**Kick-off: autonomous floor sweeper and scrubber**

Our dealers' customers (supermarkets, hospitals, stations) cannot fill their cleaning shifts. They want a driverless indoor machine that sweeps and scrubs hard floors in one pass. We plan 2,000 a year.

**Work**
- Clean at least 2,000 m²/h, scrubbing 500 mm wide or more and sweeping 750 mm or more.
- Carry 60 L of clean water and hold 47 L of waste.
- Run 5 hours on a charge at an average draw of 500 W.

**Place**
- Drive along a 950 mm aisle. Stay within 1.0 m length and 1.2 m height, so that people see over it.
- Weigh at most 170 kg with batteries, without water.
- Climb 8 % ramps with a full clean tank, and cross 10 mm sills while cleaning.
- Live with water, grit and detergent every day.

**Docking**
It backs onto our existing station. Charging (25 A, robot's right) and water (left) each use a 76 x 36 mm face, 155 mm from the centreline and 240 mm above the floor, on arms 100 mm long.

**People**
- It must stop when it touches someone, have an emergency stop, and meet IEC 63327.
- Staff push a dead machine by hand: allow 400 N downward on whatever they hold. Allow 300 N upward on the water pick-up.
- Staff empty debris, remove the main brushes and swap batteries without tools, lifting no more than 15 kg. Dealers do the rest with hand tools.

**Cost and means**
This is a premium product: uptime sells it, but dealers compare prices. We assemble, weld, machine, press and cut sheet in-house. Regular suppliers cover castings, forgings, extrusions, all common plastics and rubber processes, springs, gears, electronics and finishing.

The designer's answer:

**Water, width and a narrow aisle**

The laden robot weighs up to 170 + 60 = 230 kg at the brief's limit. I aim for 150 kg dry, so 210 kg or 2,060 N. The aisle allows 950 mm; I take 850 mm and keep 50 mm on each side.

For scrubbing I compare two discs with two rollers. Discs for a 500 mm path are 250 mm across and take at least that much length. Two counter-rotating rollers of 94 mm fit under a hood 202 mm long and also throw grit into a bin. Rollers win, 550 mm long. A dry roller of 480 mm runs ahead of them. Two side brushes, 290 mm from the centreline and 270 mm across, bring dirt in from 850 mm and overlap the dry roller by 85 mm at each end.

From front to rear come caster, side brushes, dry roller, wet rollers, drive wheels and squeegee. Three points of support always touch the floor. With the drive axle just ahead of the squeegee, the blades slip little sideways in turns. They span at least 768 mm behind a 550 mm scrubbed path, and the squeegee swings 12° either way; the drive wheels leave no room for more.

The tanks could stand side by side or stacked. Side by side, 47 kg of water would cross about 300 mm during a run and move 47 x 9.81 x 0.3 / 0.472 = 290 N from one drive wheel to the other. I stack them, clean below waste. Both are rotationally moulded in HDPE with 6 mm walls, because they are closed hollow shapes. The 12 kPa fan pulls on a waste roof of 0.23 m² with 2.8 kN, so a hollow column props each roof, and a tie rod clamps both tanks through it.

**Wheels**

A transaxle would cross the space of the squeegee's lift. Hub motors leave the middle free. On an 8 % ramp I need 165 N plus about 40 N of rolling drag, or 8.7 N·m per 170 mm wheel. The motors give 16 N·m continuously and 45 N·m at peak, and have brakes.

Each wheel sits on a sprung arm of 4 mm S355. The spring (6 mm wire, 10 coils) gives 23.4 N/mm x 42 mm = 980 N. Two springs hold 1,960 N, so at rest the arms stay on their stops, and the heads keep their height, as long as the caster carries 100 N. At rated torque the tyre's thrust takes 188 x 116 / 85 = 257 N from each spring, and the caster must carry about 610 N. At steady speed on the level it does if the centre of mass lies at least 160 mm ahead of the drive axle, which is close to my estimate; ramps and hard starts take more load off the caster, so this is to be tested. A hard knock moves the wheel up to 20 mm. The tyre runs 102 mm outboard of the arm's middle, which puts 100 N·m of twist into the arm at spring load; that is why a web ties both cheeks nearly to the pivot. The 16 mm axle is pinched by its flats in a milled, slotted block.

**Three heads that lift**

The dry head, scrub head and squeegee each rise 60 mm. A single 100 mm arm would tilt a head by 35° over that lift. Vertical slides would stand in grit. I use two parallel links per head, 100 mm long and 45 mm apart, which swing equally above and below level, so the head ends where it began fore and aft.

A self-locking 750 N screw actuator lifts each head. The scrub head is the heaviest at an estimated 13 kg, or 130 N. A jam at its 950 N peak bends the 10 mm actuator pin to 250 MPa (24.8 N·m over 98 mm³), which hard-drawn stainless bar takes. The rod's eye is a 35 mm slot, so scrub head and squeegee lie on the floor by their own weight and ride over sills. The dry roller hangs at a set height and only rides up.

A roller motor in line with its roller would stick out beyond the body, so motors stand above the rollers with toothed belts at 36:12 teeth. A 200 W motor at 3,000 rpm gives 0.64 N·m, hence 1.9 N·m at 1,000 rpm before losses. With half the head's weight on each roller and friction of 0.5, bristles ask 64 x 0.5 x 0.047 = 1.5 N·m. The side brushes' gear motors give 1.2 N·m, or 9 N at the tips.

Hoods and end plates are 304 stainless, laser-cut, bent and welded, because they live in detergent. At the robot's left an idler plate comes off with two star knobs, and the rollers draw out endways. The squeegee beam is die-cast aluminium: its curve, ribs, screw bosses and hose stub come from one tool. It hangs on two knobs in open slots, so a snagged beam pulls out.

**Frame and skin**

The chassis is a 6 mm steel deck with 3 and 4 mm plates tabbed into slots and welded. A tube frame would need brackets for nearly every unit; the deck takes their screws directly. Pin holes are drilled in line after welding. Two spine walls stiffen the deck, carry the actuators and divide the battery bays.

One 24 kg battery would break the 15 kg limit, so there are two packs of 12 kg, 25.6 V and 50 Ah. They slide in from the rear onto blind-mate sockets.

At 2,000 a year the shells could be thermoformed, but they need screw wells, bosses and a thin collar, so I have them injection moulded in ABS, 3.5 mm thick. Front and rear halves pull apart along the driving direction with 1° of draft. The lower covers, nearest the water, are PP.

**Stopping**

Lidars slow the robot to 0.25 m/s near anything. The bumper has 15 mm of stroke, and its switches open after 0.8 mm: 0.25² / (2 x 0.0142) = 2.2 m/s², or 460 N at 210 kg, within the motors' peak. Delay, at 2.5 mm of stroke per 10 ms, and wet grip, at least 460 / 1,450 = 0.32, must be measured and the stroke or speed set by them. From 1.2 m/s no bumper this short would do, so the slow-down needs a safety-rated scanner and a monitored speed limit, which cost more. The scanner also needs a larger bay than the plane lidar has. Two switches bar forward travel and leave reverse free. The stop button drops two contactors in series through a two-channel relay.

**Lines, assembly and service**

Motors, actuators, fan, pump, valve, casters, sensors, packs and computer are bought. The loom rises in a dry channel between front frame and front shell, with slack at each lift and at the lid. Water runs from tank through filter, pump and valve to a bar over the wet rollers.

We weld and coat the frame, build the heads on the bench, pin them on, then add wheels, caster, low sensors, bumper and deck electrics. Shelf, front frame, tanks and top plate follow, then shells and lid. The waste hatch is under the lid; for the fan and the computer, dealers take the head off by three screws.

**Check against the brief**

- Coverage: met on straight runs, 0.55 m x 1.2 m/s = 2,376 m²/h against 2,000; turns and overlap may use up the margin. Where close shelves trip the slow-down, 0.25 m/s gives only 495 m²/h; the scanner's field must leave them out, which is to be tested in the 950 mm aisle. Widths: met, 550 and 850 mm for 500 and 750.
- Water: missed in use. The tanks hold 60 and 47 L only to the brim; fill valve and level switch stop at 54 and 42 L, and waste may fill first. The tanks must grow taller by about 50 mm in all (11 L over 0.23 m²), which makes the robot about 1,130 mm high and easier to tip.
- Five hours: 2,560 Wh / 500 W = 5.1 h with new packs; to be tested. Wet rollers (2 x 1.5 x 105 = 315 W) and fan (300 W) can pass 500 W alone, so their average draw must be cut to keep the robot within 500 W. Ageing will take that margin, and at every motor's full rating (62 A) the packs last 1.6 h. Packs of 60 Ah, about 14.4 kg each, would give 5 h down to 82 % of their capacity, but need longer bays, and their weight must be checked against the 15 kg limit.
- Aisle: met, 850 mm of 950, also with the squeegee swung. The robot cannot turn on the spot there: its brushes sweep a radius of about 730 mm, so it must back out.
- Length and height: met for 1.0 and 1.2 m, 860 mm from the bumper back, about 875 mm with the side brushes' tips (905 mm if the rear edge fills the 30 mm that the dock's arms leave behind the squeegee), and 1,082 mm with the lid shut, or about 1,130 mm with the taller tanks. Mass: met, 150 kg of 170 by estimate; with the larger packs it is about 155 kg, to be weighed once the other changes are in.
- Ramp: met by motor torque; wet grip and tipping with the high tanks are to be tested.
- Sills: to be tested. The end plates stand 12 mm off the floor, less whatever the bristles give. As they wear, the scrub head sinks and the dry head is set down by up to 6 mm, so their plates must ride up the sill or be cut higher.
- Dock: met in position (155 and 240 mm), size (76 x 36 mm) and current (30 A contacts for 25 A).
- Pushing a dead machine: the brakes open, with flat packs too. The spring brakes need power to open, and flat packs alone would leave the wheels locked. Staff therefore hold a release button, fed by a reserve battery on the front frame that feeds nothing else. At an estimated 20 W for both brakes it lasts 12.8 Wh / 20 W = 0.64 h, or 38 minutes of pushing. The robot checks its charge at every start. A lowered scrub head adds up to 65 N, and dry head and squeegee add their own drag, to the 40 N of rolling drag, so the push has to be measured.
- Handle, 400 N: missed at one end. Its tabs see about 130 MPa under a central load, but one alone sees 255 MPa, above S235's 235, so they need gussets; the top plate as a whole is to be tested. Pick-up, 300 N: from the floor it rides up 23 mm in the slot before the actuator holds it, and the links see about 25 MPa for a central push; the fork, the pivot plate and a push at one tip are to be tested.
- Tools and lifting: met for bins, rollers and batteries (12 kg of 15). Dealers' hand tools are to be tried on the pressed bushes and bearings. The front bin holds only about 1 L level with its lip. The rear bin's ears pass the wheel hubs with 7 mm.
- Emergency stop: fitted; its stopping distance is to be tested, and IEC 63327 once the touch stop is whole. The touch stop is missed both ways. Forward, the bumper can be enough only while scanner and monitored limit hold the robot to 0.25 m/s near people, and the scanner's bay has to be worked out. In reverse, the rear needs a switched edge too, and the monitored limit must hold all reversing to 0.25 m/s. The edge's place around squeegee and dock has to be worked out.
- Daily water, grit and detergent: to be tested.
- Cost: not costed.

The model that follows still lacks six changes. Scanner, monitored speed limit, rear edge, taller tanks, handle gussets and larger packs must be in before it is released.

design.py (build123d, millimetres) builds the pieces and their assembly, and ends with product, the parts list, where each made piece names the folder of its shop programs. Its other words: bodies: what moves as one, the first standing still; joins: how the copies of a body hold; joints: a tree, each at 0 in the pose drawn; stops: copies that meet at the end of a range; loops: pins that close a linkage; couples: gears, screws, belts and cables; followers: pushed along until they touch; rolls: how it runs on the floor; springs: their two ends; cables: drawn only; order: each copy with the way it comes from, and how far; show: about six seconds of the product at work; along: threaded on before the wire is fixed; carries: the load of its use; yearly: how many are made in a year; spec: the ratings, loads, sizes and flows of such a product; drives: what moves each axis; tools: tool points with their payload. Part 1 of 6:

FILE: design.py
"""Autonomous floor sweeper and scrubber: two side brushes, one dry and two wet rollers, a squeegee, 60 L and 47 L tanks."""

import math
from functools import cache

from build123d import *

# The robot drives towards -y; its own left is +x.

# ---------------------------------------------------------------- sizes of the skin
SPLIT = 40  # seam between the front and rear mouldings
LEAN = math.tan(math.radians(1))  # draft of the sides, away from that seam
WALL, THIN = 3.5, 3  # walls of the large and of the smaller mouldings
BLEND, ROOT_BLEND = THIN / 2, 0.8  # radii in the mouldings' inside corners, and at the roots of ribs and bosses, where more would sink the outside
SHELL_Z = 276  # lower edge of the shells
SHELL = (325, 405, 325)  # half width, and depth to the front and to the rear, at that edge
SHELL_TAPER = (0.08, 0.1, 0.11)
SHELL_FULL = (3.7, 4.2)  # how square the plan is, front and rear
CREASE = (948, 812, 31.6, 4.1)  # where the collar's bevel starts: height at the sides and in front, place and width of the drop
COLLAR, COLLAR_LIP = (961, 844, 34.8, 3.9), 1.4  # where it ends on the visor, and the width of its lip there
BROW = (245, 355, 34.6, 1.6)  # where the chamfer round the fascia starts
HEM = (230, 345, 37.4, 1.3)  # where it ends
HEAD_Z, HEAD, HEAD_TAPER, HEAD_FULL = 844, (257, 328, 183), (0.021, 0.085, 0.11), (4, 2.4)
LID_TILT = 5
LID = Plane((0, -35, 1002), (1, 0, 0), Vector(0, 0, 1).rotate(Axis.X, LID_TILT))  # underside of the lid rim
RIM, RIM_SPLIT, RIM_HIGH = (251, 309, 159), 75, 36
NECK_GAP, NECK_INSET, NECK_TOP = 10, 9, 18
NECK_PAD, NECK_SCREW_Z, NECK_TONGUE = (221.2, 225.4), -4.8, 3  # the seats of the screws that hold the head, and how high its brackets reach
NECK_SCREWS = [(-38, -1), (38, -1), (0, 1)]  # x, and front or rear
HINGE_X, HINGE_AT, HINGE_OPEN, HINGE_HALF, HINGE_HOLES = 32, (242.5, -4), 105, 18, 10  # the lid swings up over the waste tank's hatch
HINGE_SEATS, HINGE_PAD, HINGE_HORN = {"rim": (234.3, 9), "visor": (238.2, -24)}, 6, 5  # face and screws' height of each leaf; thickness of their pads; width of the stops
TRAY_HATCH, TRAY_HATCH_D, TRAY_SLOT = (120, 85), 160, (-135, 20, 128, 192)  # openings in the tray under the lid
DOME_Y, DOME_D, DOME_EARS = -164, 50, [(x, y) for x in (-46, 46) for y in (-18, 18)]
STOP_AT, STOP_WELL = (-100, 159), 20
PUCK_AT, BEACON_AT = (0, 162), (105, 150)
BEZEL, BEZEL_Z, BEZEL_BACK, BEZEL_EAR = (190, 117, 32), 680.5, -300, 108
FUNNEL, FUNNEL_Z = (172, 61, 24), 660.5
SLOT, SLOT_Z, SLOT_Y = (117, 17, 8), 680, -306
CHEST_BOSSES, CHEST_BOSS_Y = [(-40, 708), (40, 708)], -299
FRAME_Y = -250  # front face of the front frame
SEAM_HALF, SEAM_HOLE, SEAM_SINK = 27, 15, 9.2  # steel straps behind the seam: half width, screws either side of it, their countersink
SEAM_Z, SKIRT_SEAM_Z = (330, 560, 790), (165, 250)
SHELL_TAB_X, SHELL_TAB_Z, SHELL_TAB_T, SHELL_TAB_Y = 160, 797, 2.4, -270  # screwed from above, with the head off
POD_AT, POD_HIGH = (18, 893), 24
POD_FOOT = [(-70, 44, 8), (-32, -48, 8), (44, -48, 10), (44, 57, 12)]
POD_TOP = [(-61, 36, 8), (-28, -40, 8), (36, -40, 10), (36, 40, 12)]
POD_SCREWS, POD_FACE = [(-4, 25), (4, -26)], math.degrees(math.atan2(38, 92))
LAMP_X, LAMP_Z, LAMP_Y = 229, 305, -303
FASCIA_INSET, FASCIA_TOP, FASCIA_END, FASCIA_BOSSES, FASCIA_BOSS_Y = 7, 358, -215, [(-130, 300), (130, 300)], -322
LOWER_ROWS = [(275, 403, 3.7), (242, 408, 3.9), (206, 428, 5.2), (135, 428, 5.2)]  # height, depth, fullness
STEP_Z, CHEEK_Y, CHEEK_WEB = 186, -246, 292
NOSE_BACK, NOSE_HALF = -276, 135  # web of the chassis nose, behind the lidar slot
LOWER_SCREWS = [(x, 268) for x in (-115, -85, 85, 115)]
LIDAR_Y, LOW_WINDOW, LOW_WINDOW_Z = -308, (79, 17, 8), 220
SKIRT_HEM = (135, 197, 24, 4)  # rises behind the wheels, to clear the raised squeegee
SKIRT_LEAN = (3, 10)  # it first rises so far in so many degrees from the seam, for the mould to shut on
SKIRT_WELLS, SKIRT_LUG_Y = [(x, 257) for x in (-215, -95, 95, 215)], 328
DOCK_X, DOCK_Z, DOCK = 155, 240, (76, 36, 8)
REAR_WELLS, REAR_LUG_Y = [(-42, 468), (42, 468)], 318
DOOR_HALF, DOOR_TOP, DOOR_GRIP_Z, DOOR_MAGNET_X = 272, 443, 380, 42
DOOR_LUGS = [(328, 303), (REAR_LUG_Y, 425)]  # y and z of the lower and of the upper pair of magnets
HANDLE_X, HANDLE_Z, HANDLE_Y, HANDLE_TAB, HANDLE_SLEEVE = 165, 920, 262, 25, 13
HANDLE_WELL, HANDLE_PLAY = 20, 1  # each leg of the bent handle may stand so far to either side, in a wide well and a slot
SCREEN, SCREEN_Z, SCREEN_Y, VENT_Z = (216, 136, 8), 838, 280, 926
SCREEN_BOSSES = [(s * 121, SCREEN_Z + t * 40) for s in (-1, 1) for t in (-1, 1)]
FILLER_AT, DRAIN_WAY, EXHAUST_X = (-122, 640), (115, 663), -116  # clean water filler, drain hose and the fan's outlet
BUMPER, BUMPER_END, BUMPER_FULL = (344, 167), -263, 4.2
TRIM_Z, TRIM_TOP, CREST_TOP, CREST = 110, 148, 158, (136, 122)
CARRIER_Z, CARRIER_T = 133, 6  # underside and thickness of the bumper's carrier plate
BUMPER_SCREWS = [(s * x, y) for s in (-1, 1) for x, y in ((155, -389), (235, -380))]
REAR_BUTTON_Z, REAR_BUTTON_D = (610, 740), 16.5  # power button and brake release
BOSS_D, PILOT_D = 8, 3.4  # boss and pilot hole for a 4.2 tapping screw

# ---------------------------------------------------------------- sizes of the chassis
PLATE, WALL_PLATE, LIGHT_PLATE = 4, 3, 2  # steel
SENSOR_T, COVER_T, FORK_T = 2.5, 1.5, 5
EDGE_BREAK = 0.3  # brushes round the cut edges that a hand meets, on pieces too long to tumble
STRONG_BEND = 1.5  # inner radius of bends in S355, in thicknesses
CLINCH = {4: 5.4, 5: 6.4, 6: 8.7}  # holes for self-clinching nuts, where a sheet is thinner than its screw
DECK_Z, DECK_TOP = 277, 283
TAB_HIGH, TAB_PLAY, TAB_SLOT = 5, 0.1, 6.2  # the upright plates stand in slots of the deck, against their inner sides, and the weld fills the rest
TABS = {"Link hanger": [(-7, 7)], "Squeegee hanger": [(-20, 7)], "Wheel hanger": [(170, 190), (270, 290)], "Spine wall": [(-30, 0), (110, 140)], "Bay side": [(-90, -60), (120, 150)],
        "Nose brace": [(-256, -236)], "Nose": [(-50, -20), (20, 50)]}
RAIL_PINS, RAIL_PIN_D = (-40, 190), 6.1  # holes for the welding jig's pins, through battery rails and deck
SEAM_FOOT, SEAM_TOP = (298, SPLIT), (250, 50)  # screws that hold the side straps on deck and top plate
DECK = [(140, -346, 300), (256, -303, 110), (302, -150, 300), (312, 40, 300), (304, 200, 200), (268, 322, 90), (140, 350, 300), (27, 352, 5), (27, 262, 26)]
DECK_PORTS = [(-110, -120), (-78, -120), (80, -130), (-285, 195), (-35, -225), (35, -225), (-40, 212), (40, 212)]  # cable ways
HOSE_WAYS, HOSE_PORT_D, SENSOR_PORTS = [(-41.5, 245), (41.5, 245)], 28, [(0, 214), (33, 214)]
NOSE_PORTS, FRAME_PORTS = [*SENSOR_PORTS, (-85, 214), (85, 214)], [(-150, 304), (-115, 304), (-22, 304), (-45, 338), (35, 338), (0, 902)]
PLUG_PORT, PLUG_PORT_D = (-122, 346), 50  # before the control board's front plugs
NOSE_FLOOR_PORTS, PORT_D, NOSE_PORT_D = [(-85, -298), (85, -298)], 24, 12
GROMMETS = {"Deck grommet": (PORT_D, DECK_TOP - DECK_Z), "Frame grommet": (PORT_D, WALL_PLATE), "Nose grommet": (NOSE_PORT_D, PLATE), "Plug grommet": (PLUG_PORT_D, WALL_PLATE),
            "Deck hose grommet": (HOSE_PORT_D, DECK_TOP - DECK_Z), "Shelf grommet": (HOSE_PORT_D, WALL_PLATE)}  # hole, panel
NOSE_Z, NOSE_FRONT, GUSSET_X = 128, -398, 62
CASTER_Y, CASTER_TRAIL, CASTER_D = -350, 25, 100
CASTER_BOLTS = [(x, CASTER_Y + y) for x in (-40, 40) for y in (-30, 30)]
BUMPER_TRAVEL, BUMPER_TAB = 15, -318  # the stroke stops the robot from the 0.25 m/s to which the lidars slow it near anything
SLIDE_X, SLIDE_Y, SLIDE_SLOTS, SLIDE_HEAD = 90, (-388, -340), (8.3, 10.3), 13  # the rear slots are wider, so that a knock on a corner skews the bumper and does not jam it
SLIDE_SHOULDER, SLIDE_SHIM = 6, 0.5  # with the washer over the nose this leaves 0.5 of play before coating
BUMPER_SLIDES = [(x, y) for x in (-SLIDE_X, SLIDE_X) for y in SLIDE_Y]
BUMPER_SPRINGS = [(-118, 154), (118, 154)]
SWITCH, SWITCH_HOLES = (27.8, 15.9, 10.3), [(-11.1, 5.15), (11.1, -5.15)]  # V3 size
PLUNGER, PLUNGER_IN = (6.3, 10.75, 2.2), 1.7  # its place, free top and travel; the rear slide screws hold it in, and 0.8 of the bumper's travel opens the contact
SWITCH_AT = (SLIDE_X - PLUNGER[0], SLIDE_Y[1] - SLIDE_HEAD / 2 - PLUNGER[1] + PLUNGER_IN)
SWITCH_SCREWS = [(s * (SWITCH_AT[0] + u), SWITCH_AT[1] + v) for s in (-1, 1) for u, v in SWITCH_HOLES]
SENSOR_Z, SENSOR_FRONT, SENSOR_SCREWS = 200, -352, [(-46, LOW_WINDOW_Z), (46, LOW_WINDOW_Z)]
SENSOR_TABS = [(-52, 235), (52, 235)]  # over the camera, so that a driver reaches them from the front
LIDAR_SCREWS = [(x, LIDAR_Y + y) for x in (-21, 21) for y in (-18, 18)]
LUG_HOLE = 20  # height of a lug's hole over its foot
LUG_HALF = 12
SHELF_Z, SHELF_TOP, BAY_X = 445, 448, 268
SHELF_SCREWS, SHELF_TIES = [(y, 429) for y in (-85, 65, 215)], [(-150, 429), (150, 429)]
FRAME_FEET = [(x, -266) for x in (-180, -120, 120, 180)]
TOP_Z, TOP_T, TOP_TIES = 899, 4, [(-128, 915), (128, 915)]
RODS, POST_TUBE = [(-48, 222), (48, 222)], (14, 1.8)
LOOM_X, LOOM_Z, LOOM_HOLES = 128, 848, 23
EYE_BOARD, EYE_Z, EYE_Y, EYE_POSTS = (210, 84), 904, -258, [(x, z) for x in (-99, 99) for z in (869, 914)]

# wheels
WHEEL_D, WHEEL_X, WHEEL_WIDE, WHEEL_Y = 170, 200, 72, 200
AXLE_D, AXLE_FLATS = 16, 14
ARM_X, ARM_PIVOT, ARM_SWING = 133.8, (285, 116), (-13, 0)
ARM_STOP = (40, 110)  # radius and angle of the stop pin about the pivot
ARM_WEB = WHEEL_D / 2 + AXLE_FLATS / 2
ARM_WEB_ENDS = (-32, 65)  # from the axle: the web ties both cheeks nearly to the pivot, against the outboard wheel's twist
ARM_SPRING, CLAMP_PITCH = 110, (24, 17)
CLAMP, CLAMP_PINCH, CLAMP_SLOT = (74, 60, 22), 0.1, AXLE_D + 0.1

# lifts
PIN_D, PIN_HALF, CLIP_X = 10, 65, 61
PIN_HOLE, STUD_HOLE = 10.1, 8.1  # drilled in line after welding
CHEEK_X, LINK_X = 51, 57.2  # inner faces of towers and hangers, and of links and spine walls
LINK, LIFT, LINK_Z = 100, 60, (182, 227)
DROOP, FLOAT = 12, 35  # at work the rod runs out so far past the floor, and the head rides on its own weight in a slot so long in the rod's eye
SWEEP_PRESS = 6  # the dry roller hangs at the foot of its slot, set down as its bristles wear, and only rides up
LINK_RUN, LINK_ANGLE = math.sqrt(LINK**2 - (LIFT / 2) ** 2), math.degrees(math.asin(LIFT / 2 / LINK))
LIFTS = {"sweep": (-92, -1), "scrub": (-64, 1), "squeegee": (85, 1)}  # y of the fixed pins, and the way the links point
TOWER_Y = {name: y + way * LINK_RUN for name, (y, way) in LIFTS.items()}
TOWER_PINS = [z - LIFT / 2 for z in LINK_Z]
ACTUATOR, EYE_HALF = 215, 10  # upper pin to the foot of the slot, drawn in; half the width of its eyes
ACTUATOR_Z = TOWER_PINS[0] + ACTUATOR + LIFT

# brushes
ROLLER_D, HOOD_TOP, HOOD_T, SCRUB_T = 94, 104, 2, 3
ROLLER_Z = ROLLER_D / 2
DRY_HALF, WET_HALF, ROLLER_GAP = 240, 275, 5
DRY_Y, WET_Y = -159, (-46, 50)
ROLLERS = {"dry": (DRY_Y, DRY_HALF, 10), "front wet": (WET_Y[0], WET_HALF, 8), "rear wet": (WET_Y[1], WET_HALF, -8)}  # y, half length, motor's offset
SWEEP_X, SCRUB_X = DRY_HALF + ROLLER_GAP, WET_HALF + ROLLER_GAP  # inner faces of the end plates
SWEEP_FRONT, SWEEP_REAR, BIN_WALL, BIN_Z, BIN_TOP = -262, -107, -207, 34, 136
SCRUB_FRONT, SCRUB_REAR, HOOD_LOW = -99, 103, 22
SKID_Z = 12  # the end plates reach just below the belt covers, and meet a sill first
SWEEP_KNOBS, SWEEP_DOWELS = [(-190, 118), (-128, 118)], [(-169, 118), (-149, 118)]
SCRUB_KNOBS, SCRUB_DOWELS = [(-60, 118), (64, 118)], [(-25, 118), (29, 118)]
REAR_BIN, REAR_BIN_Z = (178, 47, 48), 19  # half length, width, depth: low enough to slide out under the raised rollers
BIN_MAGNET, BIN_MAGNET_X, BIN_EAR = (16, 4.5), 185, 2.5
BIN_EAR_X = BIN_MAGNET_X + BIN_MAGNET[0] / 2  # ears and lugs end flush with the magnets, clear of the hub motors
BIN_GRIP, BIN_GRIP_Z, BIN_GRIP_HOLES = (120, 36, 20), 16, (-6, 8)  # the rear bin's handle: reach, depth, height; its place on the bin's end
BIN_SILL = 2.5  # the front bin drops behind this lip, and is lifted over it
SPRAY_Y, SPRAY_TUBE, SPRAY_WALL, SPRAY_INLET = 2, 15, 1.5, 170
BELT_PITCH, BELT_WIDE, BELT_TEETH, BELT_CENTRES = 5, 9, (36, 12), 113.4  # HTD 5M, 350 long
BELT_AT, COVER_DEEP, COVER_SCREWS = -13.5, 28, [(48, 0), (82, 0)]
HOUSING_PCD, MOTOR_PCD, BELT_SET = 44, 38, 1.5  # the last: travel of the motor in its slots
BEARING = (12, 28, 8)  # 6001
LUG_PIN, END_FLOAT, SHAFT_FLAT = 31, 0.8, (0.8, 9)  # the last: depth and length
BRUSH_X, BRUSH_Y, BRUSH_D, TUFTS = 290, -315, 270, 15
BRUSH_ARM_Z, BRUSH_GUSSET_X, BRUSH_SCREWS = 75, 226, [(-24, -7), (-24, 7), (-44, 0)]
FLAP_Y, FLAP_SCREWS = -275, [(158, 59), (204, 59)]

# squeegee
BEAM_LOW, BEAM_TOP, BEAM_WALL, BEAM_TIP, BOSS_DEEP = 24, 60, 4, 378, 18
BEAM_ARCS = {"front": (378, 900), "rear": (420, 715)}  # y in the middle, radius, to clear the tyres when raised and swung
BLADE_T, BLADE_HIGH, BLADE_HOLE, BLADE_TIPS = 3, 51, 5, {"front": 388, "rear": 384}
STRAP_T, STRAP_Z, STRAP_HOLE, STRAP_TIPS = 1.5, (26, 48), 4.5, {"front": 325, "rear": 365}
STRAP_SCREWS = (-300, -200, -70, 70, 200, 300)
GUIDE_AT, GUIDE_D, GUIDE_HIGH = (362, 312), 80, 14
STUB_Y, STUB_D, STUB_TOP = 399, 38, 100
BEAM_KNOBS = [(-140, 387), (140, 387)]  # in open slots, so that a snagged beam pulls out
SUPPORT_Y, SUPPORT_D, SUPPORT_TRAIL, BLADE_BEND = 322, 32, 12, 4  # a castor under the fork lets the blades bend so far
SWING, SWING_STOP, SWING_SPRING_Y, SWING_FLANGE = 12, 105, 252, 40  # the drive wheels leave no room for more swing
PIVOT_Z = HOOD_TOP - 5
SWING_SPRING_Z = PIVOT_Z - LUG_HOLE

# water and power
TANK_WALL, TANK_EDGE = 6, 13
CLEAN_HIGH = 236  # the tanks hold 60 L and 47 L to the brim, 54 L and 42 L up to fill valve and level switch
WASTE_Z, WASTE_TOP = SHELF_TOP + CLEAN_HIGH, TOP_Z - 5  # the gap under the top plate takes the scatter of the mouldings
CLEAN = [(0, 300, -244, 331, 80, 140), (CLEAN_HIGH, 281, -240, 306, 86, 124)]  # height, half width, front, rear, and the radii there
WASTE = [(0, 281, -244, 294, 92, 106), (WASTE_TOP - WASTE_Z, 265, -238, 253, 135, 62)]
BELLY = 15  # their flanks swell so much towards the seam, like the shells
CHANNEL, CHANNEL_Y, CHANNEL_DRAFT = 64, 192, 0.02  # at the rear of both tanks, for hoses and tie rods
DRAINS, DRAIN_BAY, DRAIN_TURN = [(100, 208), (100, 250)], 120, 12  # in the waste tank's floor, for dock and hand; the clean tank's channel is so wide under them
HATCH_AT, HATCH_D, HATCH_HIGH = (120, 50), 140, 106
TANK_CLAMP = (30, 120, 6)
COLUMN_Y, COLUMN = -20, (35, 25)  # a hollow column props each roof against load and suction: radius at its mouths and at its waist
NESTS, FEET = [(-150, -30), (150, -30)], [(-165, -170), (165, -170)]
OUTLET_AT, FILTER_AT, FILTER_HOLES, FAN_AT = (225, -100), (262, -165), 28, (-115, -20)
FAN_Z = WASTE_TOP + TOP_T
FAN_SCREWS, FAN_GASKET = 76, (100, 130, 6)  # their radius; the foam is squeezed to 4
COMPUTER_AT, COMPUTER_HOLES = (110, -110), (72, 42)
BATTERY_X, BATTERY, BATTERY_Y, BATTERY_KNOB_Y = 166, (196, 330, 156), 250, 270
SKID_X, SKID_WIDE, RAIL_PLAY = 80, 12, 0.5
SOCKET_Y, SOCKET_HOLES = -95, 32
DOCK_Y, DOCK_HOLES = 325, 24
BOARD_AT, BOARD, BOARD_HOLES = (-168, -188), (170, 100), (79, 44)
BOARD_T, EYE_T = 1.6, 2
BOARD_Z = (DECK_TOP + 50, DECK_TOP + 80 + BOARD_T)  # control board, cover
PANEL_Y, PANEL_Z = FRAME_Y - 8, 555  # the power board stands on the front frame, its fuses facing out
COMBINER_AT, COMBINER_HOLES = (-190, -180), (53, 24)
CONTACTORS, CONTACTOR_HOLES = [(40, 387), (86, 387)], 26
SAFETY_AT, SAFETY_HOLES = (180, 520), (16, 44)
RESERVE_AT, RESERVE, RESERVE_PLUG = (-194, 520), (56, 76, 34), (-85, -25)  # opens the wheels' brakes when the packs are flat: place, size, its plug on the power board's edge
DRIVER_AT, DRIVER_HOLES = (0, -72), (38, 66)
PUMP_AT, PUMP_HOLES = (160, -200), (25, 32)
VALVE_AT, VALVE_HOLES = (135, -136), 17
# where the connectors stand on the edges of the two boards
POWER_PLUGS = {"wheels": (-58, -50), "dry": (-35, -50), "front wet": (-21, -50), "rear wet": (-7, -50), "control": (13, -50), "fan": (-55, 50), "bus": (-32, 50), "computer": (85, 8)}
POWER_STUDS = {"DRIVE": (68, -22), "GND": (-74, 24)}
CONTROL_PLUGS = {"pump": (-62, 50), "valve": (-44, 50), "levels": (-22, 50), "squeegee": (2, 50), "scrub": (24, 50), "left brush": (44, 50), "right brush": (63, 50), "sweep": (85, 30),
                 "supply": (85, -14), "bumper": (85, 12), "head": (60, -50), "lamps": (48, -50), "safety": (33, -50), "packs": (-85, 16)}
EYE_PLUG, WHEEL_FUSE = (0, 3), (-58, -9)


# ---------------------------------------------------------------- features that many pieces use
ADD, CUT, KEEP = Mode.ADD, Mode.SUBTRACT, Mode.INTERSECT
SIDES = (-1, 1)
X, Y, Z = Vector(1, 0, 0), Vector(0, 1, 0), Vector(0, 0, 1)
WAYS = {"x": X, "y": Y, "z": Z}


def sin(degrees):
    return math.sin(math.radians(degrees))


def cos(degrees):
    return math.cos(math.radians(degrees))


def across(axis, at):
    """The sketch plane square to an axis; its coordinates are (y, z), (x, z) or (x, y)."""
    return {"x": Plane.YZ.offset(at), "y": Plane.XZ.offset(-at), "z": Plane.XY.offset(at)}[axis]


def outline(corners):
    """A sketch of a polygon of (u, v) or (u, v, corner radius)."""
    with BuildSketch() as sketch:
        Polygon(*[c[:2] for c in corners], align=None)
        for u, v, radius in [c for c in corners if len(c) > 2 and c[2]]:
            fillet(sketch.vertices().sort_by_distance((u, v, 0))[0], radius)
    return sketch.face()


def box(u0, u1, v0, v1, radius=0):
    return [(u0, v0, radius), (u1, v0, radius), (u1, v1, radius), (u0, v1, radius)]


def window(size, u=0, v=0, grow=0):
    """Corners of a rounded rectangle (width, height, radius) about a point."""
    w, h, radius = size[0] / 2 + grow, size[1] / 2 + grow, size[2] + grow
    return box(u - w, u + w, v - h, v + h, radius)


def both(half):
    """An outline from its right half, mirrored about u = 0."""
    return [*half, *[(-c[0], *c[1:]) for c in half[::-1] if c[0]]]


def slab(axis, start, end, corners, mode=ADD):
    """Sketches an outline across an axis and extrudes it from start to end."""
    return extrude(across(axis, start) * outline(corners), amount=end - start, dir=WAYS[axis], mode=mode)


def tapered(axis, start, first, end, last):
    """A drafted prism between two outlines."""
    return Solid.make_loft([(across(axis, at) * outline(c)).outer_wire() for at, c in ((start, first), (end, last))], ruled=True)


def pegs(axis, start, end, places, d, draft=0):
    """Cylinders along an axis; with draft they narrow from diameter d at start."""
    way, length = WAYS[axis] * math.copysign(1, end - start), abs(end - start)
    feet = [Plane(across(axis, start).from_local_coords((u, v, 0)), z_dir=way) for u, v in places]
    if draft:
        return [Solid.make_cone(d / 2, d / 2 - length * math.tan(math.radians(draft)), length, foot) for foot in feet]
    return [Solid.make_cylinder(d / 2, length, foot) for foot in feet]


def bosses(axis, start, end, places, d, draft=0, within=None):
    add([peg & within if within else peg for peg in pegs(axis, start, end, places, d, draft)])


def holes(axis, start, end, places, d, draft=0):
    add(pegs(axis, start, end, places, d, draft), mode=CUT)


def screw_bosses(axis, seat, end, places, mid, floor):
    """Bosses for tapping screws that grow from a wall, cored down to its level."""
    bosses(axis, seat, end, places, BOSS_D, -0.6, mid)
    add([peg & floor for peg in pegs(axis, seat, end, places, PILOT_D + 0.1, 0.5)], mode=CUT)


def inside_corners(part, least=30):
    """The edges at which a piece's faces meet in a hollow, at so many degrees or more."""
    sides = {}
    for face in part.faces():
        for edge in face.edges():
            sides.setdefault(edge, []).append((face, edge))

    def hollow(edge, faces):
        first, second = (face.normal_at(edge @ 0.5) for face in faces)
        return first.cross(second).dot(edge % 0.5) < 0 and first.get_angle(second) >= least

    return ShapeList(edge for edge, pair in sides.items() if len(pair) == 2 and hollow(pair[0][1], [face for face, _ in pair]))


def blend(builder, radius=BLEND, least=30, where=lambda edge: True):
    """Rounds the inside corners that a moulding has so far; the floors of pilot holes stay flat."""
    fillet(inside_corners(builder.part, least).filter_by(lambda edge: not (edge.is_closed and edge.length < 4 * PILOT_D) and where(edge)), radius)


def strip(line, t, bend=1):
    """The section of a bent sheet: line is one face, the thickness t lies to its left, and the inner radius is bend times t."""
    ways = [(Vector(*b) - Vector(*a)).normalized() for a, b in zip(line, line[1:])]
    near, far = [], []
    for point, before, after in zip(line, [ways[0], *ways], [*ways, ways[-1]]):
        other = Vector(*point) + Z.cross(before + after) * t / (1 + before.dot(after))
        turn = round(before.cross(after).Z, 6)
        near.append((*point, (bend + (turn > 0)) * t * bool(turn)))
        far.append((other.X, other.Y, (bend + (turn < 0)) * t * bool(turn)))
    return near + far[::-1]


def slot(axis, start, end, centre, radius, angles, width):
    """Cuts a slot along an arc about a centre."""
    with BuildSketch() as sketch:
        SlotArc(Edge.make_circle(radius, Plane.XY, *angles).moved(Pos(*centre)), width)
    extrude(across(axis, start) * sketch.face(), amount=end - start, dir=WAYS[axis], mode=CUT)


def round_of(count, radius, start=0):
    return [(radius * cos(start + 360 * k / count), radius * sin(start + 360 * k / count)) for k in range(count)]


def corners_of(u, v, du, dv):
    return [(u + s * du, v + t * dv) for s in SIDES for t in SIDES]


def tabs(piece, axis, start, end, way):
    """The tabs of a plate that stands on the deck (way -1) or hangs under it (1)."""
    root = DECK_Z if way > 0 else DECK_TOP
    for u0, u1 in TABS[piece]:
        slab(axis, start, end, box(u0, u1, root, root + way * TAB_HIGH))


def plates(centre, inner, t, y=0):
    """A pair of upright plates, their inner faces either side of a centre."""
    return [Pos(centre - inner - t, y, 0), Pos(centre + inner, y, 0)]


def turned(profile, mode=ADD):
    """Revolves an outline of (radius, height) about z."""
    return revolve(Plane.XZ * outline(profile), Axis.Z, mode=mode)


def blind_thread(z, d, core, length, depth, mode=CUT):
    """A tapped hole up the axis from z, with the drill's point."""
    return turned([(0, z), (d / 2, z), (d / 2, z + length), (core / 2, z + length), (core / 2, z + depth - 0.3 * core), (0, z + depth)], mode)


def facing(at, z, x=None):
    """The place of a piece whose own z points along z."""
    return Location(Plane(at, x_dir=x, z_dir=z))


def seats(axis, at, way, places):
    """The places of fasteners that bear on the plane across an axis, their heads towards way (1 or -1)."""
    return [facing(across(axis, at).from_local_coords((u, v, 0)), WAYS[axis] * way) for u, v in places]


# ---------------------------------------------------------------- plan curves of the skin
QUARTER = [0, 5, 10, 15, 19, 22, 25, 27.5, *range(30, 45), 46, 48, 51, 55, 60, 66, 73, 81]
FINE = [*QUARTER, 90, *[180 - t for t in QUARTER[::-1]]]  # degrees from the +x side, round the front
FRONT = range(0, 181, 5)
REAR = range(180, 361, 5)
AROUND = [*FINE, *REAR[1:]]


def plan(turn, sizes, fulls, split=SPLIT, lean=0, inset=0):
    """A point of a superelliptic plan; sizes are the half width and the depths to the front and rear."""
    rear = turn > 180
    half, depth, full = sizes[0] - inset, sizes[1 + rear] - inset, fulls[rear]
    reach = (abs(cos(turn)) ** full + abs(sin(turn)) ** full) ** (-1 / full)
    along = depth * reach * sin(turn)
    return (half - lean * abs(along)) * reach * cos(turn), split - along


def rise(turn, side, middle, place, width):
    """The height of a line that steps smoothly from one level at the sides to another in the middle."""
    return middle + (side - middle) / (1 + math.exp((90 - abs(turn % 180 - 90) - place) / width))


def shell_sizes(z):
    return [size - taper * (z - SHELL_Z) for size, taper in zip(SHELL, SHELL_TAPER)]


def on_shell(turn, z, inset=0):
    return Vector(*plan(turn, shell_sizes(z), SHELL_FULL, lean=LEAN, inset=inset), z)


def on_head(turn, z, inset=0):
    return Vector(*plan(turn, [size - taper * (z - HEAD_Z) for size, taper in zip(HEAD, HEAD_TAPER)], HEAD_FULL, inset=inset), z)


def on_rim(turn, z, inset=0, sizes=RIM):
    return Vector(*plan(turn, sizes, HEAD_FULL, RIM_SPLIT, inset=inset), z)


def on_bumper(turn, z, inset=0, front_inset=None):
    return Vector(*plan(turn, (BUMPER[0] - inset, BUMPER[1] - (front_inset or inset)), [BUMPER_FULL], BUMPER_END), z)


def rails(section, turns):
    """One curve through each corner of section(turn)."""
    rows, closed = [section(turn) for turn in turns], turns[-1] - turns[0] == 360
    return [Edge.make_spline(list(points[:-1] if closed else points), periodic=closed, parameters=[float(t) for t in turns]) for points in zip(*rows)]


def swept(section, turns):
    """The solid that a closed section sweeps on its way round the plan."""
    curves = rails(section, turns)
    faces = [Face.make_surface_from_curves(a, b) for a, b in zip(curves, [*curves[1:], curves[0]])]
    if turns[-1] - turns[0] < 360:
        faces += [Face(Wire.make_polygon(section(turn))) for turn in (turns[0], turns[-1])]
    return Solid(Shell(faces)).fix()


def stacked(section, turns, past=0):
    """The solid inside a stack of plan curves; half curves are closed along the seam, or past it."""
    wires = []
    for curve in rails(section, turns):
        a, b = curve.position_at(0), curve.position_at(1)
        way = [b, b + Y * past, a + Y * past, a] if past else [b, a]
        wires.append(Wire([curve] if curve.is_closed else [curve, *map(Edge.make_line, way, way[1:])]))
    return Solid.make_loft(wires, ruled=True)


@cache
def hull(turns, inset):
    """The solid within the shell's surface, which trims bosses and inlays."""
    return stacked(lambda t: [on_shell(t, z, inset) for z in (190, 960)], turns)


def wells(places, floor, way, d, hole, inside):
    """Screw wells sunk along y to a flat floor, whose back lies at y = floor."""
    bosses("y", floor, floor + way * 70, places, d + 2 * THIN, -1, inside)
    holes("y", floor + way * THIN, floor + way * 80, places, d, -1)
    holes("y", floor - way, floor + way * 5, places, hole)


# ---------------------------------------------------------------- the skin
def front_shell_inside(turn, wall=WALL):
    """The front shell's section on its inner side, from the collar down."""
    return [on_head(turn, rise(turn, *COLLAR) - 4 * wall / WALL, wall - WALL - 1), on_shell(turn, rise(turn, *CREASE) - 1, wall),
            on_shell(turn, rise(turn, *BROW), wall), on_shell(turn, rise(turn, *HEM), THIN + wall)]


def front_shell_section(turn):
    collar = rise(turn, *COLLAR)
    return [on_shell(turn, rise(turn, *HEM), THIN), on_shell(turn, rise(turn, *BROW)), on_shell(turn, rise(turn, *CREASE)),
            on_head(turn, collar, -1 - COLLAR_LIP), on_head(turn, collar, -1), *front_shell_inside(turn)]


def pod_plane(side):
    """Lies on the shell's flank under a pod; u runs to the rear on the +x side and to the front on the other."""
    y, z = POD_AT
    normal = Vector(side, -LEAN, SHELL_TAPER[0])
    return Plane((side * (shell_sizes(z)[0] - LEAN * (SPLIT - y)), y, z), (LEAN, side, 0), normal)


def pod_holes():
    """Place, diameter: two screws and a cable for each pod, drilled after moulding."""
    return [(pod_plane(s).location * Pos(s * u, v), d) for s in SIDES for (u, v), d in [*[(p, 4.5) for p in POD_SCREWS], ((0, 0), 10)]]


def seam_holes(end, heights, inset=0):
    """Places on both flanks, before the seam (end -1) or behind it (1), square to the straps."""
    return [facing((s * (shell_sizes(z)[0] - inset - LEAN * SEAM_HOLE), SPLIT + end * SEAM_HOLE, z), (s, 0, SHELL_TAPER[0]), -Z) for s in SIDES for z in heights]


def countersunk(places):
    r = SEAM_SINK / 2
    hole = turned([(0, -5), (2.25, -5), (2.25, 2.25 - r), (r + 1, 1), (0, 1)], Mode.PRIVATE)
    add([at * hole for at in places], mode=CUT)


SHELL_TABS = [(s * SHELL_TAB_X, SHELL_TAB_Y) for s in SIDES]


def make_front_shell(drilled=True):
    ears = [(s * BEZEL_EAR, BEZEL_Z) for s in SIDES]
    with BuildPart() as shell:
        add(swept(front_shell_section, FINE))
        slab("z", 200, SHELL_Z, box(-400, 400, -400, 100), CUT)
        add(tapered("y", -345, window(BEZEL, 0, BEZEL_Z, 1.3), -300, window(BEZEL, 0, BEZEL_Z, 0.5)), mode=CUT)
        screw_bosses("y", BEZEL_BACK - THIN, -345, ears, hull(FRONT, WALL / 2), hull(FRONT, WALL - 1))
        for x, y in SHELL_TABS:
            tab = slab("z", SHELL_TAB_Z, SHELL_TAB_Z + SHELL_TAB_T, [(x - 10, FRAME_Y - 8, 3), (x - 20, -345), (x + 20, -345), (x + 10, FRAME_Y - 8, 3)], Mode.PRIVATE)
            add(tab & hull(FRONT, WALL / 2))
        if drilled:
            holes("z", SHELL_TAB_Z, SHELL_TAB_Z + SHELL_TAB_T, SHELL_TABS, 5.5)
            countersunk(seam_holes(-1, SEAM_Z))
            for at, d in pod_holes():
                with Locations(at):
                    Cylinder(d / 2, 12, mode=CUT)
    return shell.part


def rear_shell_inside(turn, wall=WALL):
    """The rear shell's section on its inner side, from the collar down."""
    drop = (1 - 1.7 * sin(turn)) * wall / WALL
    return [on_head(turn, COLLAR[0] - 3.6 * wall / WALL, wall - WALL - 1), on_shell(turn, CREASE[0] - drop, wall), on_shell(turn, SHELL_Z, wall)]


def rear_shell_section(turn):
    return [on_shell(turn, SHELL_Z), on_shell(turn, CREASE[0]), on_head(turn, COLLAR[0], -1 - COLLAR_LIP), on_head(turn, COLLAR[0], -1), *rear_shell_inside(turn)]


def door_opening(grow=0):
    return tapered("y", 260, box(-DOOR_HALF - grow, DOOR_HALF + grow, 200, DOOR_TOP + grow, 12), 380, box(-DOOR_HALF - grow - 2, DOOR_HALF + grow + 2, 200, DOOR_TOP + grow + 2, 12))


REAR_BUTTONS = [facing(on_shell(270, z), (0, 1, SHELL_TAPER[2])) for z in REAR_BUTTON_Z]
HANDLE_ENDS = [(s * HANDLE_X, HANDLE_Z) for s in SIDES]
EXHAUST_SPIGOT = (266, 36, 30)  # where it ends, outside, bore


def make_rear_shell(drilled=True):
    with BuildPart() as shell:
        add(swept(rear_shell_section, REAR))
        blend(shell)
        add(door_opening(), mode=CUT)
        add(tapered("y", 280, window(SCREEN, 0, SCREEN_Z, 0.6), 330, window(SCREEN, 0, SCREEN_Z, 1.5)), mode=CUT)
        holes("y", 290, 350, [FILLER_AT], 68, -1)
        holes("y", 290, 350, [DRAIN_WAY], 42, -1)
        bosses("y", EXHAUST_SPIGOT[0], 310, [(EXHAUST_X, VENT_Z)], EXHAUST_SPIGOT[1], -0.6, hull(REAR, WALL / 2))  # the fan's hose pushes onto it
        holes("y", EXHAUST_SPIGOT[0] - 1, 310, [(EXHAUST_X, VENT_Z)], EXHAUST_SPIGOT[2], -0.6)
        add([tapered("y", 260, window((8, 22, 3), x, VENT_Z), 310, window((8, 22, 3), x, VENT_Z, 0.9)) for x in range(-80, 81, 16)], mode=CUT)  # vents for the head
        wells(REAR_WELLS, REAR_LUG_Y, 1, 13, 5.5, hull(REAR, WALL / 2))
        wells(HANDLE_ENDS, HANDLE_Y, 1, HANDLE_WELL, HANDLE_SLEEVE, hull(REAR, WALL / 2))
        with BuildSketch(across("y", HANDLE_Y)):
            with Locations(*HANDLE_ENDS):
                SlotCenterToCenter(2 * HANDLE_PLAY, HANDLE_SLEEVE + 0.4)
        extrude(amount=THIN, dir=Y, mode=CUT)
        screw_bosses("y", SCREEN_Y, 330, SCREEN_BOSSES, hull(REAR, WALL / 2), hull(REAR, WALL - 1))
        blend(shell, ROOT_BLEND, where=lambda edge: edge.is_closed)
        if drilled:
            countersunk(seam_holes(1, SEAM_Z))
            with Locations(*REAR_BUTTONS):
                Cylinder(REAR_BUTTON_D / 2, 12, mode=CUT)
    return shell.part


def make_battery_door():
    with BuildPart() as door:
        add(swept(lambda t: [on_shell(t, z, i) for z, i in ((SHELL_Z + 1, 0), (460, 0), (460, THIN), (SHELL_Z + 1, THIN))], REAR))
        add(tapered("y", 260, box(2 - DOOR_HALF, DOOR_HALF - 2, 200, DOOR_TOP - 1, 11), 380, box(4 - DOOR_HALF, DOOR_HALF - 4, 200, DOOR_TOP - 3, 11)), mode=KEEP)
        add(tapered("y", 335, window((90, 24, 11), 0, DOOR_GRIP_Z), 365, window((90, 24, 11), 0, DOOR_GRIP_Z, 0.6)), mode=CUT)  # finger grip
        for y, z in DOOR_LUGS:
            magnets = [(s * DOOR_MAGNET_X, z) for s in SIDES]
            bosses("y", y + 2, 380, magnets, 19, -0.6, hull(REAR, THIN / 2))
            holes("y", y + 2, y + 4, magnets, 14.2)
            holes("y", y + 4, on_shell(270, z, THIN + 0.6).Y, magnets, 14.2, 0.6)
        blend(door, ROOT_BLEND)
        for y, z in DOOR_LUGS:  # the magnets' seats
            holes("y", y + 2, y + 4, [(s * DOOR_MAGNET_X, z) for s in SIDES], 15.1)
    return door.part


def visor_inside(turn, wall=THIN):
    """The visor's section on its inner side, from the flange down, in the lid's coordinates."""
    low, pane = (rise(turn, *COLLAR) if turn <= 180 else COLLAR[0]) - 7, wall * WALL / THIN
    return [on_rim(turn, NECK_TOP - wall, 38), on_rim(turn, NECK_TOP - wall, NECK_INSET + 0.5 + wall), on_rim(turn, -NECK_GAP - wall, NECK_INSET + wall),
            on_rim(turn, -NECK_GAP - wall, pane, (253, 318, 161)), LID.to_local_coords(on_head(turn, low, pane))]


def neck_holes():
    return [facing((x, end * NECK_PAD[1], NECK_SCREW_Z), Y * end) for x, end in NECK_SCREWS]


def hinge_holes(leaf):
    y, z = HINGE_SEATS[leaf]
    return [facing((s * HINGE_X + t * HINGE_HOLES, y, z), Y) for s in SIDES for t in SIDES]


def hinge_pads(leaf, z0, z1, half=HINGE_HALF):
    """Drafted pads; the screws' heads bear on their backs."""
    (y, z), draft = HINGE_SEATS[leaf], 0.01
    for x in (-HINGE_X, HINGE_X):
        front, back = ([(at + draft * (level - end), end) for end in (z0, z1)] for at, level in ((y, z0), (y - HINGE_PAD, z + 4)))
        slab("x", x - half, x + half, front + back[::-1])


def make_visor(drilled=True):
    with BuildPart() as visor:
        add(swept(lambda t: visor_inside(t, 0)[::-1] + visor_inside(t), AROUND))
        blend(visor)
        for x, end in NECK_SCREWS:  # flat seats for the screws that hold the head
            slab("z", -NECK_GAP - 1, -0.5, box(x - 12, x + 12, end * (NECK_PAD[1] - 2), end * NECK_PAD[1]))
            low, top = (box(x - half, x + half, end * (NECK_PAD[0] + 0.01 * (NECK_TONGUE - z)), end * (NECK_PAD[0] + 2)) for z, half in ((-NECK_GAP - 1, 7), (NECK_TOP - 1, 7.5)))
            add(tapered("z", -NECK_GAP - 1, low, NECK_TOP - 1, top))
        add(stacked(lambda t: [on_rim(t, z, 34) for z in (NECK_TOP - THIN, NECK_TOP)], range(0, 361, 5)))  # a tray keeps splashes off the electrics
        holes("z", 0, NECK_TOP + 1, [TRAY_HATCH], TRAY_HATCH_D)
        for opening in (box(*TRAY_SLOT, 25), window((114, 68, 14), 0, DOME_Y)):
            slab("z", 0, NECK_TOP + 1, opening, CUT)
        hinge_pads("visor", -33, -NECK_GAP - 0.5)
        for x in (-HINGE_X, HINGE_X):  # the pads run out into the wall
            top, low = (box(x - HINGE_HALF, x + HINGE_HALF, HINGE_SEATS["visor"][0] + y0, HINGE_SEATS["visor"][0] + y1) for y0, y1 in ((-2.5, 0), (-0.8, 0.3)))
            add(tapered("z", -33, top, -62, low))
        if drilled:
            with Locations(*neck_holes(), *hinge_holes("visor")):
                Cylinder(2.25, 2 * HINGE_PAD + 1, mode=CUT)
    return visor.part


LID_INSET, LID_GAP = 18, 0.4  # of the lid's edge from the rim's, and from the side of its seat
RIM_SECTION = [(-1, 0), (16, 0.5), (RIM_HIGH - 0.5, 15), (RIM_HIGH - 0.5, 17.5), (RIM_HIGH - THIN, LID_INSET - LID_GAP), (RIM_HIGH - THIN, 23), (NECK_TOP, 22.7),
               (NECK_TOP, 20.8), (RIM_HIGH - 6, 20.5), (RIM_HIGH - 6, 14.6), (15, 3.5), (-1, 3)]  # height, inset


def make_lid_rim(drilled=True):
    with BuildPart() as rim:
        add(swept(lambda t: [on_rim(t, z, inset) for z, inset in RIM_SECTION], range(90, 271, 5)))
        blend(rim, where=lambda edge: edge.center().Z < RIM_HIGH - THIN - 1)
        blend(rim, LID_GAP)  # under the lid's square edge
        mirror(about=Plane.YZ)
        hinge_pads("rim", -0.5, NECK_TOP + 0.5, HINGE_HALF + HINGE_HORN)
        split(bisect_by=Plane.XY)
        if drilled:
            with Locations(*hinge_holes("rim")):
                Cylinder(2.25, 2 * HINGE_PAD + 1, mode=CUT)
    return rim.part


DOME_COLLAR = [(0, 1), (43, 1), (43, 3.5), (38, 17), (35, 18), (0, 18)]  # over the lid's underside


def make_lid():
    under = RIM_HIGH - THIN
    ears = [(x, DOME_Y + y) for x, y in DOME_EARS]
    with BuildPart() as lid:
        add(stacked(lambda t: [on_rim(t, z, LID_INSET) for z in (under, RIM_HIGH)], range(0, 361, 5)))
        add(Pos(0, DOME_Y, under) * turned(DOME_COLLAR, Mode.PRIVATE))
        add(Pos(0, DOME_Y, under) * turned([(0, -1), (41.3, -1), (35.3, 15), (DOME_D / 2 + 1, 15), (DOME_D / 2 + 1, 16.5), (DOME_D / 2 + 7, 19), (0, 19)], Mode.PRIVATE), mode=CUT)
        bosses("z", RIM_HIGH - STOP_WELL - THIN, under + 1, [STOP_AT], 50, -16)  # the stop button sits in a dish
        holes("z", RIM_HIGH - STOP_WELL, RIM_HIGH + 1, [STOP_AT], 45.4, -16)
        holes("z", 0, RIM_HIGH + 1, [STOP_AT, BEACON_AT], 22.3)
        holes("z", 0, RIM_HIGH + 1, [PUCK_AT], 16.3)
        bosses("z", NECK_TOP, under + 1, ears, BOSS_D, -0.6)
        holes("z", NECK_TOP, under + 0.7, ears, PILOT_D + 0.1, 0.5)
        blend(lid, where=lambda edge: abs(edge.center().Z - RIM_HIGH) > 1)
        for y in (-90, 0, 90):  # ribs
            add(tapered("z", under - 9, box(-185, 185, y - 0.7, y + 0.7), under + 1, box(-186, 186, y - 0.9, y + 0.9)))
        blend(lid, ROOT_BLEND, where=lambda edge: edge.center().Z < RIM_HIGH - 1)
    return lid.part

def pod_form(inset, past=0):
    """A pod as a solid, on the shell's flank; its outer face stands upright."""
    top = Plane((0, 0, POD_HIGH - inset), X, (0, -SHELL_TAPER[0], 1))
    wires = [outline(corners).outer_wire() for corners in (POD_FOOT, POD_TOP)]
    wires = [wire.offset_2d(-inset) if inset else wire for wire in wires]
    with BuildPart() as form:
        loft([Pos(0, 0, 0.3 - past) * Face(wires[0]), top * Face(wires[1])], ruled=True)
        fillet(form.faces().sort_by(Axis.Z)[-1].edges(), 4 - inset)
    return form.part


POD_EYE = Location((-48, -4, 0), (0, 0, POD_FACE))  # middle of the camera window; -x looks out


def make_left_pod():
    with BuildPart() as pod:
        add(pod_form(0))
        add(pod_form(2.5, 0.1), mode=CUT)
        add(POD_EYE * tapered("x", -8, [(-21, -1), (21, -1), (17, 14, 3), (-17, 14, 3)], 8, [(-21, -1), (21, -1), (17, 14, 3), (-17, 14, 3)]), mode=CUT)
        screw_bosses("z", 0, 30, POD_SCREWS, pod_form(1.2, 0.5), pod_form(2, 0.5))
        slab("z", 0, 0.35, box(POD_FOOT[2][0] - 2.4, POD_FOOT[2][0], -3, 3))  # heel
    return pod.part


def make_right_pod():
    with BuildPart() as pod:
        add(make_left_pod())
        mirror(about=Plane.YZ, mode=Mode.REPLACE)
    return pod.part


def bezel_form(inset, past=0):
    """The chest bezel as a solid: an inlay flush with the shell, less the funnel to the camera."""
    with BuildPart() as form:
        add(tapered("y", BEZEL_BACK + past, window(BEZEL, 0, BEZEL_Z, -inset), -345, window(BEZEL, 0, BEZEL_Z, -inset - 0.8)))
        add(hull(FRONT, inset), mode=KEEP)
        add(tapered("y", SLOT_Y + inset, window(SLOT, 0, SLOT_Z, 1 + inset), -332 + inset, window(FUNNEL, 0, FUNNEL_Z, 1 + inset)), mode=CUT)
    return form.part


def make_camera_bezel():
    with BuildPart() as bezel:
        add(bezel_form(0))
        slab("y", BEZEL_BACK - THIN, BEZEL_BACK, window((2 * BEZEL_EAR + 16, 20, 8), 0, BEZEL_Z))  # ears
        add(bezel_form(2.5, 1), mode=CUT)
        slab("y", SLOT_Y - 1, SLOT_Y + 4, window(SLOT, 0, SLOT_Z, -0.5), CUT)
        holes("y", BEZEL_BACK - 4, BEZEL_BACK + 1, [(s * BEZEL_EAR, BEZEL_Z) for s in SIDES], 4.5)
        screw_bosses("y", CHEST_BOSS_Y, -330, CHEST_BOSSES, hull(FRONT, 1.2), hull(FRONT, 2))
        blend(bezel, 1.2, 20, lambda edge: edge.center().Y < SLOT_Y + 1)
    return bezel.part


def make_fascia():
    low, inner = SHELL_Z + 1, FASCIA_INSET + THIN
    with BuildPart() as fascia:
        add(swept(lambda t: [on_shell(t, z, i) for z, i in ((low, FASCIA_INSET), (FASCIA_TOP, FASCIA_INSET), (FASCIA_TOP, inner), (low, inner))], FRONT))
        slab("y", FASCIA_END, 50, box(-400, 400, 200, 400), CUT)
        wells([(s * LAMP_X, LAMP_Z) for s in SIDES], LAMP_Y + THIN, -1, 26, 16.3, hull(FRONT, inner - 1.5))
        screw_bosses("y", FASCIA_BOSS_Y, -370, FASCIA_BOSSES, hull(FRONT, inner - 1.5), hull(FRONT, inner - 0.8))
        blend(fascia, 1.2)
    return fascia.part


def lower_section(turn, inset, past=0):
    """The stepped lower cover's section from the top down, carried on so far past both edges."""
    rows = [Vector(*plan(turn, (shell_sizes(z)[0] - 1, depth), [full], lean=LEAN, inset=inset), z) for z, depth, full in LOWER_ROWS]
    return [rows[0] + Z * past, *rows, rows[-1] - Z * past] if past else rows


def lidar_slot(inset):
    back, floor = NOSE_BACK - THIN + inset, LOWER_ROWS[1][0] + 3 - inset
    corners = both([(NOSE_HALF, back), (360, back + 40), (360, -450)])
    return Solid.extrude(Face(Wire.make_polygon([(x, y, floor + LEAN * (y - back)) for x, y in corners])), Z * 200)


def lower_form(inset, past=0):
    """The lower cover as a solid, less the lidar's slot."""
    with BuildPart() as form:
        add(stacked(lambda t: lower_section(t, inset, past), FRONT, past))
        add(lidar_slot(inset), mode=CUT)
    return form.part


def lidar_notch(grow=0):
    """Its sides lean 3 degrees, for the mould to shut on."""
    return [(-31 - grow, -260), (-27 - grow, LIDAR_Y - 27 - grow, 26), (27 + grow, LIDAR_Y - 27 - grow, 26), (31 + grow, -260)]


LOW_SLOPE = (LOWER_ROWS[2][1] - LOWER_ROWS[1][1]) / (LOWER_ROWS[1][0] - LOWER_ROWS[2][0])
LOW_SILL = facing((0, SPLIT - LOWER_ROWS[2][1] + LOW_SLOPE * (LOW_WINDOW_Z - LOWER_ROWS[2][0]), LOW_WINDOW_Z), (0, -1, LOW_SLOPE), X)


def make_lower_cover(drilled=True):
    with BuildPart() as cover:
        add(lower_form(0))
        add(lower_form(THIN, 5), mode=CUT)
        webs = [slab("y", CHEEK_Y - 1, CHEEK_Y + THIN, box(*sorted((s * CHEEK_WEB, s * 400)), LOWER_ROWS[-1][0], STEP_Z - 3), Mode.PRIVATE) for s in SIDES]  # behind the bumper's ends
        add([web & lower_form(THIN / 2, 5) for web in webs])
        slab("x", -400, 400, [(-450, STEP_Z + 2), (CHEEK_Y, STEP_Z - 1, 1.5), (CHEEK_Y, 120), (-450, 120)], CUT)  # the bumper slides in here
        slab("z", 232, 280, lidar_notch(), CUT)
        add(tapered("y", -395, window(LOW_WINDOW, 0, LOW_WINDOW_Z, 1), -360, window(LOW_WINDOW, 0, LOW_WINDOW_Z)), mode=CUT)
        add(LOW_SILL * tapered("z", -1.5, window(LOW_WINDOW, grow=1), 1, window(LOW_WINDOW, grow=6)), mode=CUT)  # bevel round the window
        holes("y", NOSE_BACK - 4, NOSE_BACK + 1, LOWER_SCREWS, 5.5)
        if drilled:
            countersunk(seam_holes(-1, SKIRT_SEAM_Z, 1))
    return cover.part


def skirt_hem(turn):
    return rise(turn, *SKIRT_HEM) + SKIRT_LEAN[0] * min(1, (90 - abs(turn - 270)) / SKIRT_LEAN[1])


def make_rear_skirt(drilled=True):
    top = SHELL_Z - 1
    with BuildPart() as skirt:
        add(swept(lambda t: [on_shell(t, z, i) for z, i in ((skirt_hem(t), 1), (top, 1), (top, 1 + THIN), (skirt_hem(t), 1 + THIN))], REAR))
        add(tapered("y", 345, box(-70, 70, 150, 256, 20), 390, box(-71, 71, 150, 257, 20)), mode=CUT)  # for the suction hose
        add([tapered("y", 340, window(DOCK, s * DOCK_X, DOCK_Z, 1), 380, window(DOCK, s * DOCK_X, DOCK_Z, 1.7)) for s in SIDES], mode=CUT)
        wells(SKIRT_WELLS, SKIRT_LUG_Y, 1, 13, 5.5, hull(REAR, 2.5))
        if drilled:
            countersunk(seam_holes(1, SKIRT_SEAM_Z, 1))
    return skirt.part


EDGE_SECTION = [(94, 4), (98, 0), (TRIM_Z, 0), (113.5, 2.5), (113.5, 5.5), (TRIM_Z, 5.5), (TRIM_Z, 14), (105, 14), (105, 7), (94, 6.5)]  # height, inset


def make_bumper_edge():
    with BuildPart() as edge:
        add(swept(lambda t: [on_bumper(t, z, inset) for z, inset in EDGE_SECTION], FRONT))
    return edge.part


def over_trim(lift, top=200, radius=0):
    """All that lies over the trim's top, which has a raised crest in the middle."""
    return both([(CREST[1] + lift / 3, CREST_TOP + lift, radius), (CREST[0] + lift / 3, TRIM_TOP + lift, radius), (400, TRIM_TOP + lift), (400, top)])


def trim_form(inset, past=0):
    rows = [(TRIM_Z - past, 6 - past / 4), (TRIM_TOP - 3 - inset, 15 - inset / 4), (CREST_TOP + 2, 23)]
    with BuildPart() as form:
        add(stacked(lambda t: [on_bumper(t, z, i + inset) for z, i in rows], FRONT, past))
        slab("y", -450, -100, over_trim(-inset, radius=inset), CUT)
    return form.part


def make_bumper_trim():
    with BuildPart() as trim:
        add(trim_form(0))
        add(trim_form(THIN, 2), mode=CUT)
        add(stacked(lambda t: [on_bumper(t, 140, 27, 50), on_bumper(t, 165, 26.5, 49.5)], FRONT, 2), mode=CUT)
        bosses("z", CARRIER_Z + CARRIER_T, TRIM_TOP - 1, BUMPER_SCREWS, BOSS_D, -0.6)
        holes("z", CARRIER_Z, TRIM_TOP + 1, BUMPER_SCREWS, 4.5)
        blend(trim, least=45)
    return trim.part


def bumper_cover_inside(turn, wall=THIN):
    """The bumper cover's section, from the edge under the step outward."""
    return [on_bumper(turn, 183 - wall, 66, 60), on_bumper(turn, 183 - wall, 56 + wall / 3, 48 + wall / 3), on_bumper(turn, 152 - wall / 2, 21 + wall), on_bumper(turn, 140, 19 + wall)]


def make_bumper_cover():
    with BuildPart() as cover:
        add(swept(lambda t: bumper_cover_inside(t, 0)[::-1] + bumper_cover_inside(t), FRONT))
        blend(cover, least=20)
        slab("y", -450, -100, over_trim(0.3), KEEP)
        mid, floor = (stacked(lambda t: bumper_cover_inside(t, wall)[1:], FRONT) for wall in (1.5, 2.3))
        screw_bosses("z", TRIM_TOP, 182, BUMPER_SCREWS, mid, floor)
        blend(cover, ROOT_BLEND, where=lambda edge: edge.is_closed)
    return cover.part


# ---------------------------------------------------------------- chassis and upper frame
BOARD_POSTS = corners_of(*BOARD_AT, *BOARD_HOLES)
DRIVER_SCREWS, PUMP_SCREWS = corners_of(*DRIVER_AT, *DRIVER_HOLES), corners_of(*PUMP_AT, *PUMP_HOLES)
VALVE_SCREWS = [(VALVE_AT[0], VALVE_AT[1] + s * VALVE_HOLES) for s in SIDES]
SOCKET_SCREWS = [(s * BATTERY_X + t * SOCKET_HOLES, SOCKET_Y) for s in SIDES for t in SIDES]
DOCK_SCREWS = [(s * DOCK_X + t * DOCK_HOLES, DOCK_Y) for s in SIDES for t in SIDES]
BATTERY_KNOBS = [(s * BATTERY_X, BATTERY_KNOB_Y) for s in SIDES]
LOOM_SCREWS = [(s * LOOM_X + t * LOOM_HOLES, LOOM_Z) for s in SIDES for t in SIDES]
COMPUTER_SCREWS = corners_of(*COMPUTER_AT, *COMPUTER_HOLES)
PANEL_POSTS, SAFETY_SCREWS = corners_of(0, PANEL_Z, *BOARD_HOLES), corners_of(*SAFETY_AT, *SAFETY_HOLES)
RESERVE_SCREWS = corners_of(*RESERVE_AT, *SAFETY_HOLES)
CONTACTOR_SCREWS = [(x, z + s * CONTACTOR_HOLES) for x, z in CONTACTORS for s in SIDES]
COMBINER_SCREWS, FILTER_SCREWS = corners_of(*COMBINER_AT, *COMBINER_HOLES), [(FILTER_AT[0], FILTER_AT[1] + s * FILTER_HOLES) for s in SIDES]
SEAM_FEET, SEAM_TOPS = ([(s * x, y) for s in SIDES] for x, y in (SEAM_FOOT, SEAM_TOP))
RAILS = [s * BATTERY_X + t * (SKID_X - SKID_WIDE - RAIL_PLAY) for s in SIDES for t in SIDES]
UPRIGHTS = {"Link hanger": (PLATE, [at for lift in ("sweep", "scrub") for at in plates(0, CHEEK_X, PLATE, LIFTS[lift][0])]), "Squeegee hanger": (PLATE, plates(0, CHEEK_X, PLATE, LIFTS["squeegee"][0])),
            "Wheel hanger": (PLATE, [at for s in SIDES for at in plates(s * ARM_X, LINK_X - 1, PLATE)]), "Nose brace": (PLATE, plates(0, GUSSET_X, PLATE)),
            "Spine wall": (WALL_PLATE, plates(0, LINK_X, WALL_PLATE)), "Bay side": (WALL_PLATE, plates(0, BAY_X, WALL_PLATE))}  # thickness and places
FAN_BOLTS = [(FAN_AT[0] + x, FAN_AT[1] + y) for x, y in round_of(3, FAN_SCREWS, 30)]
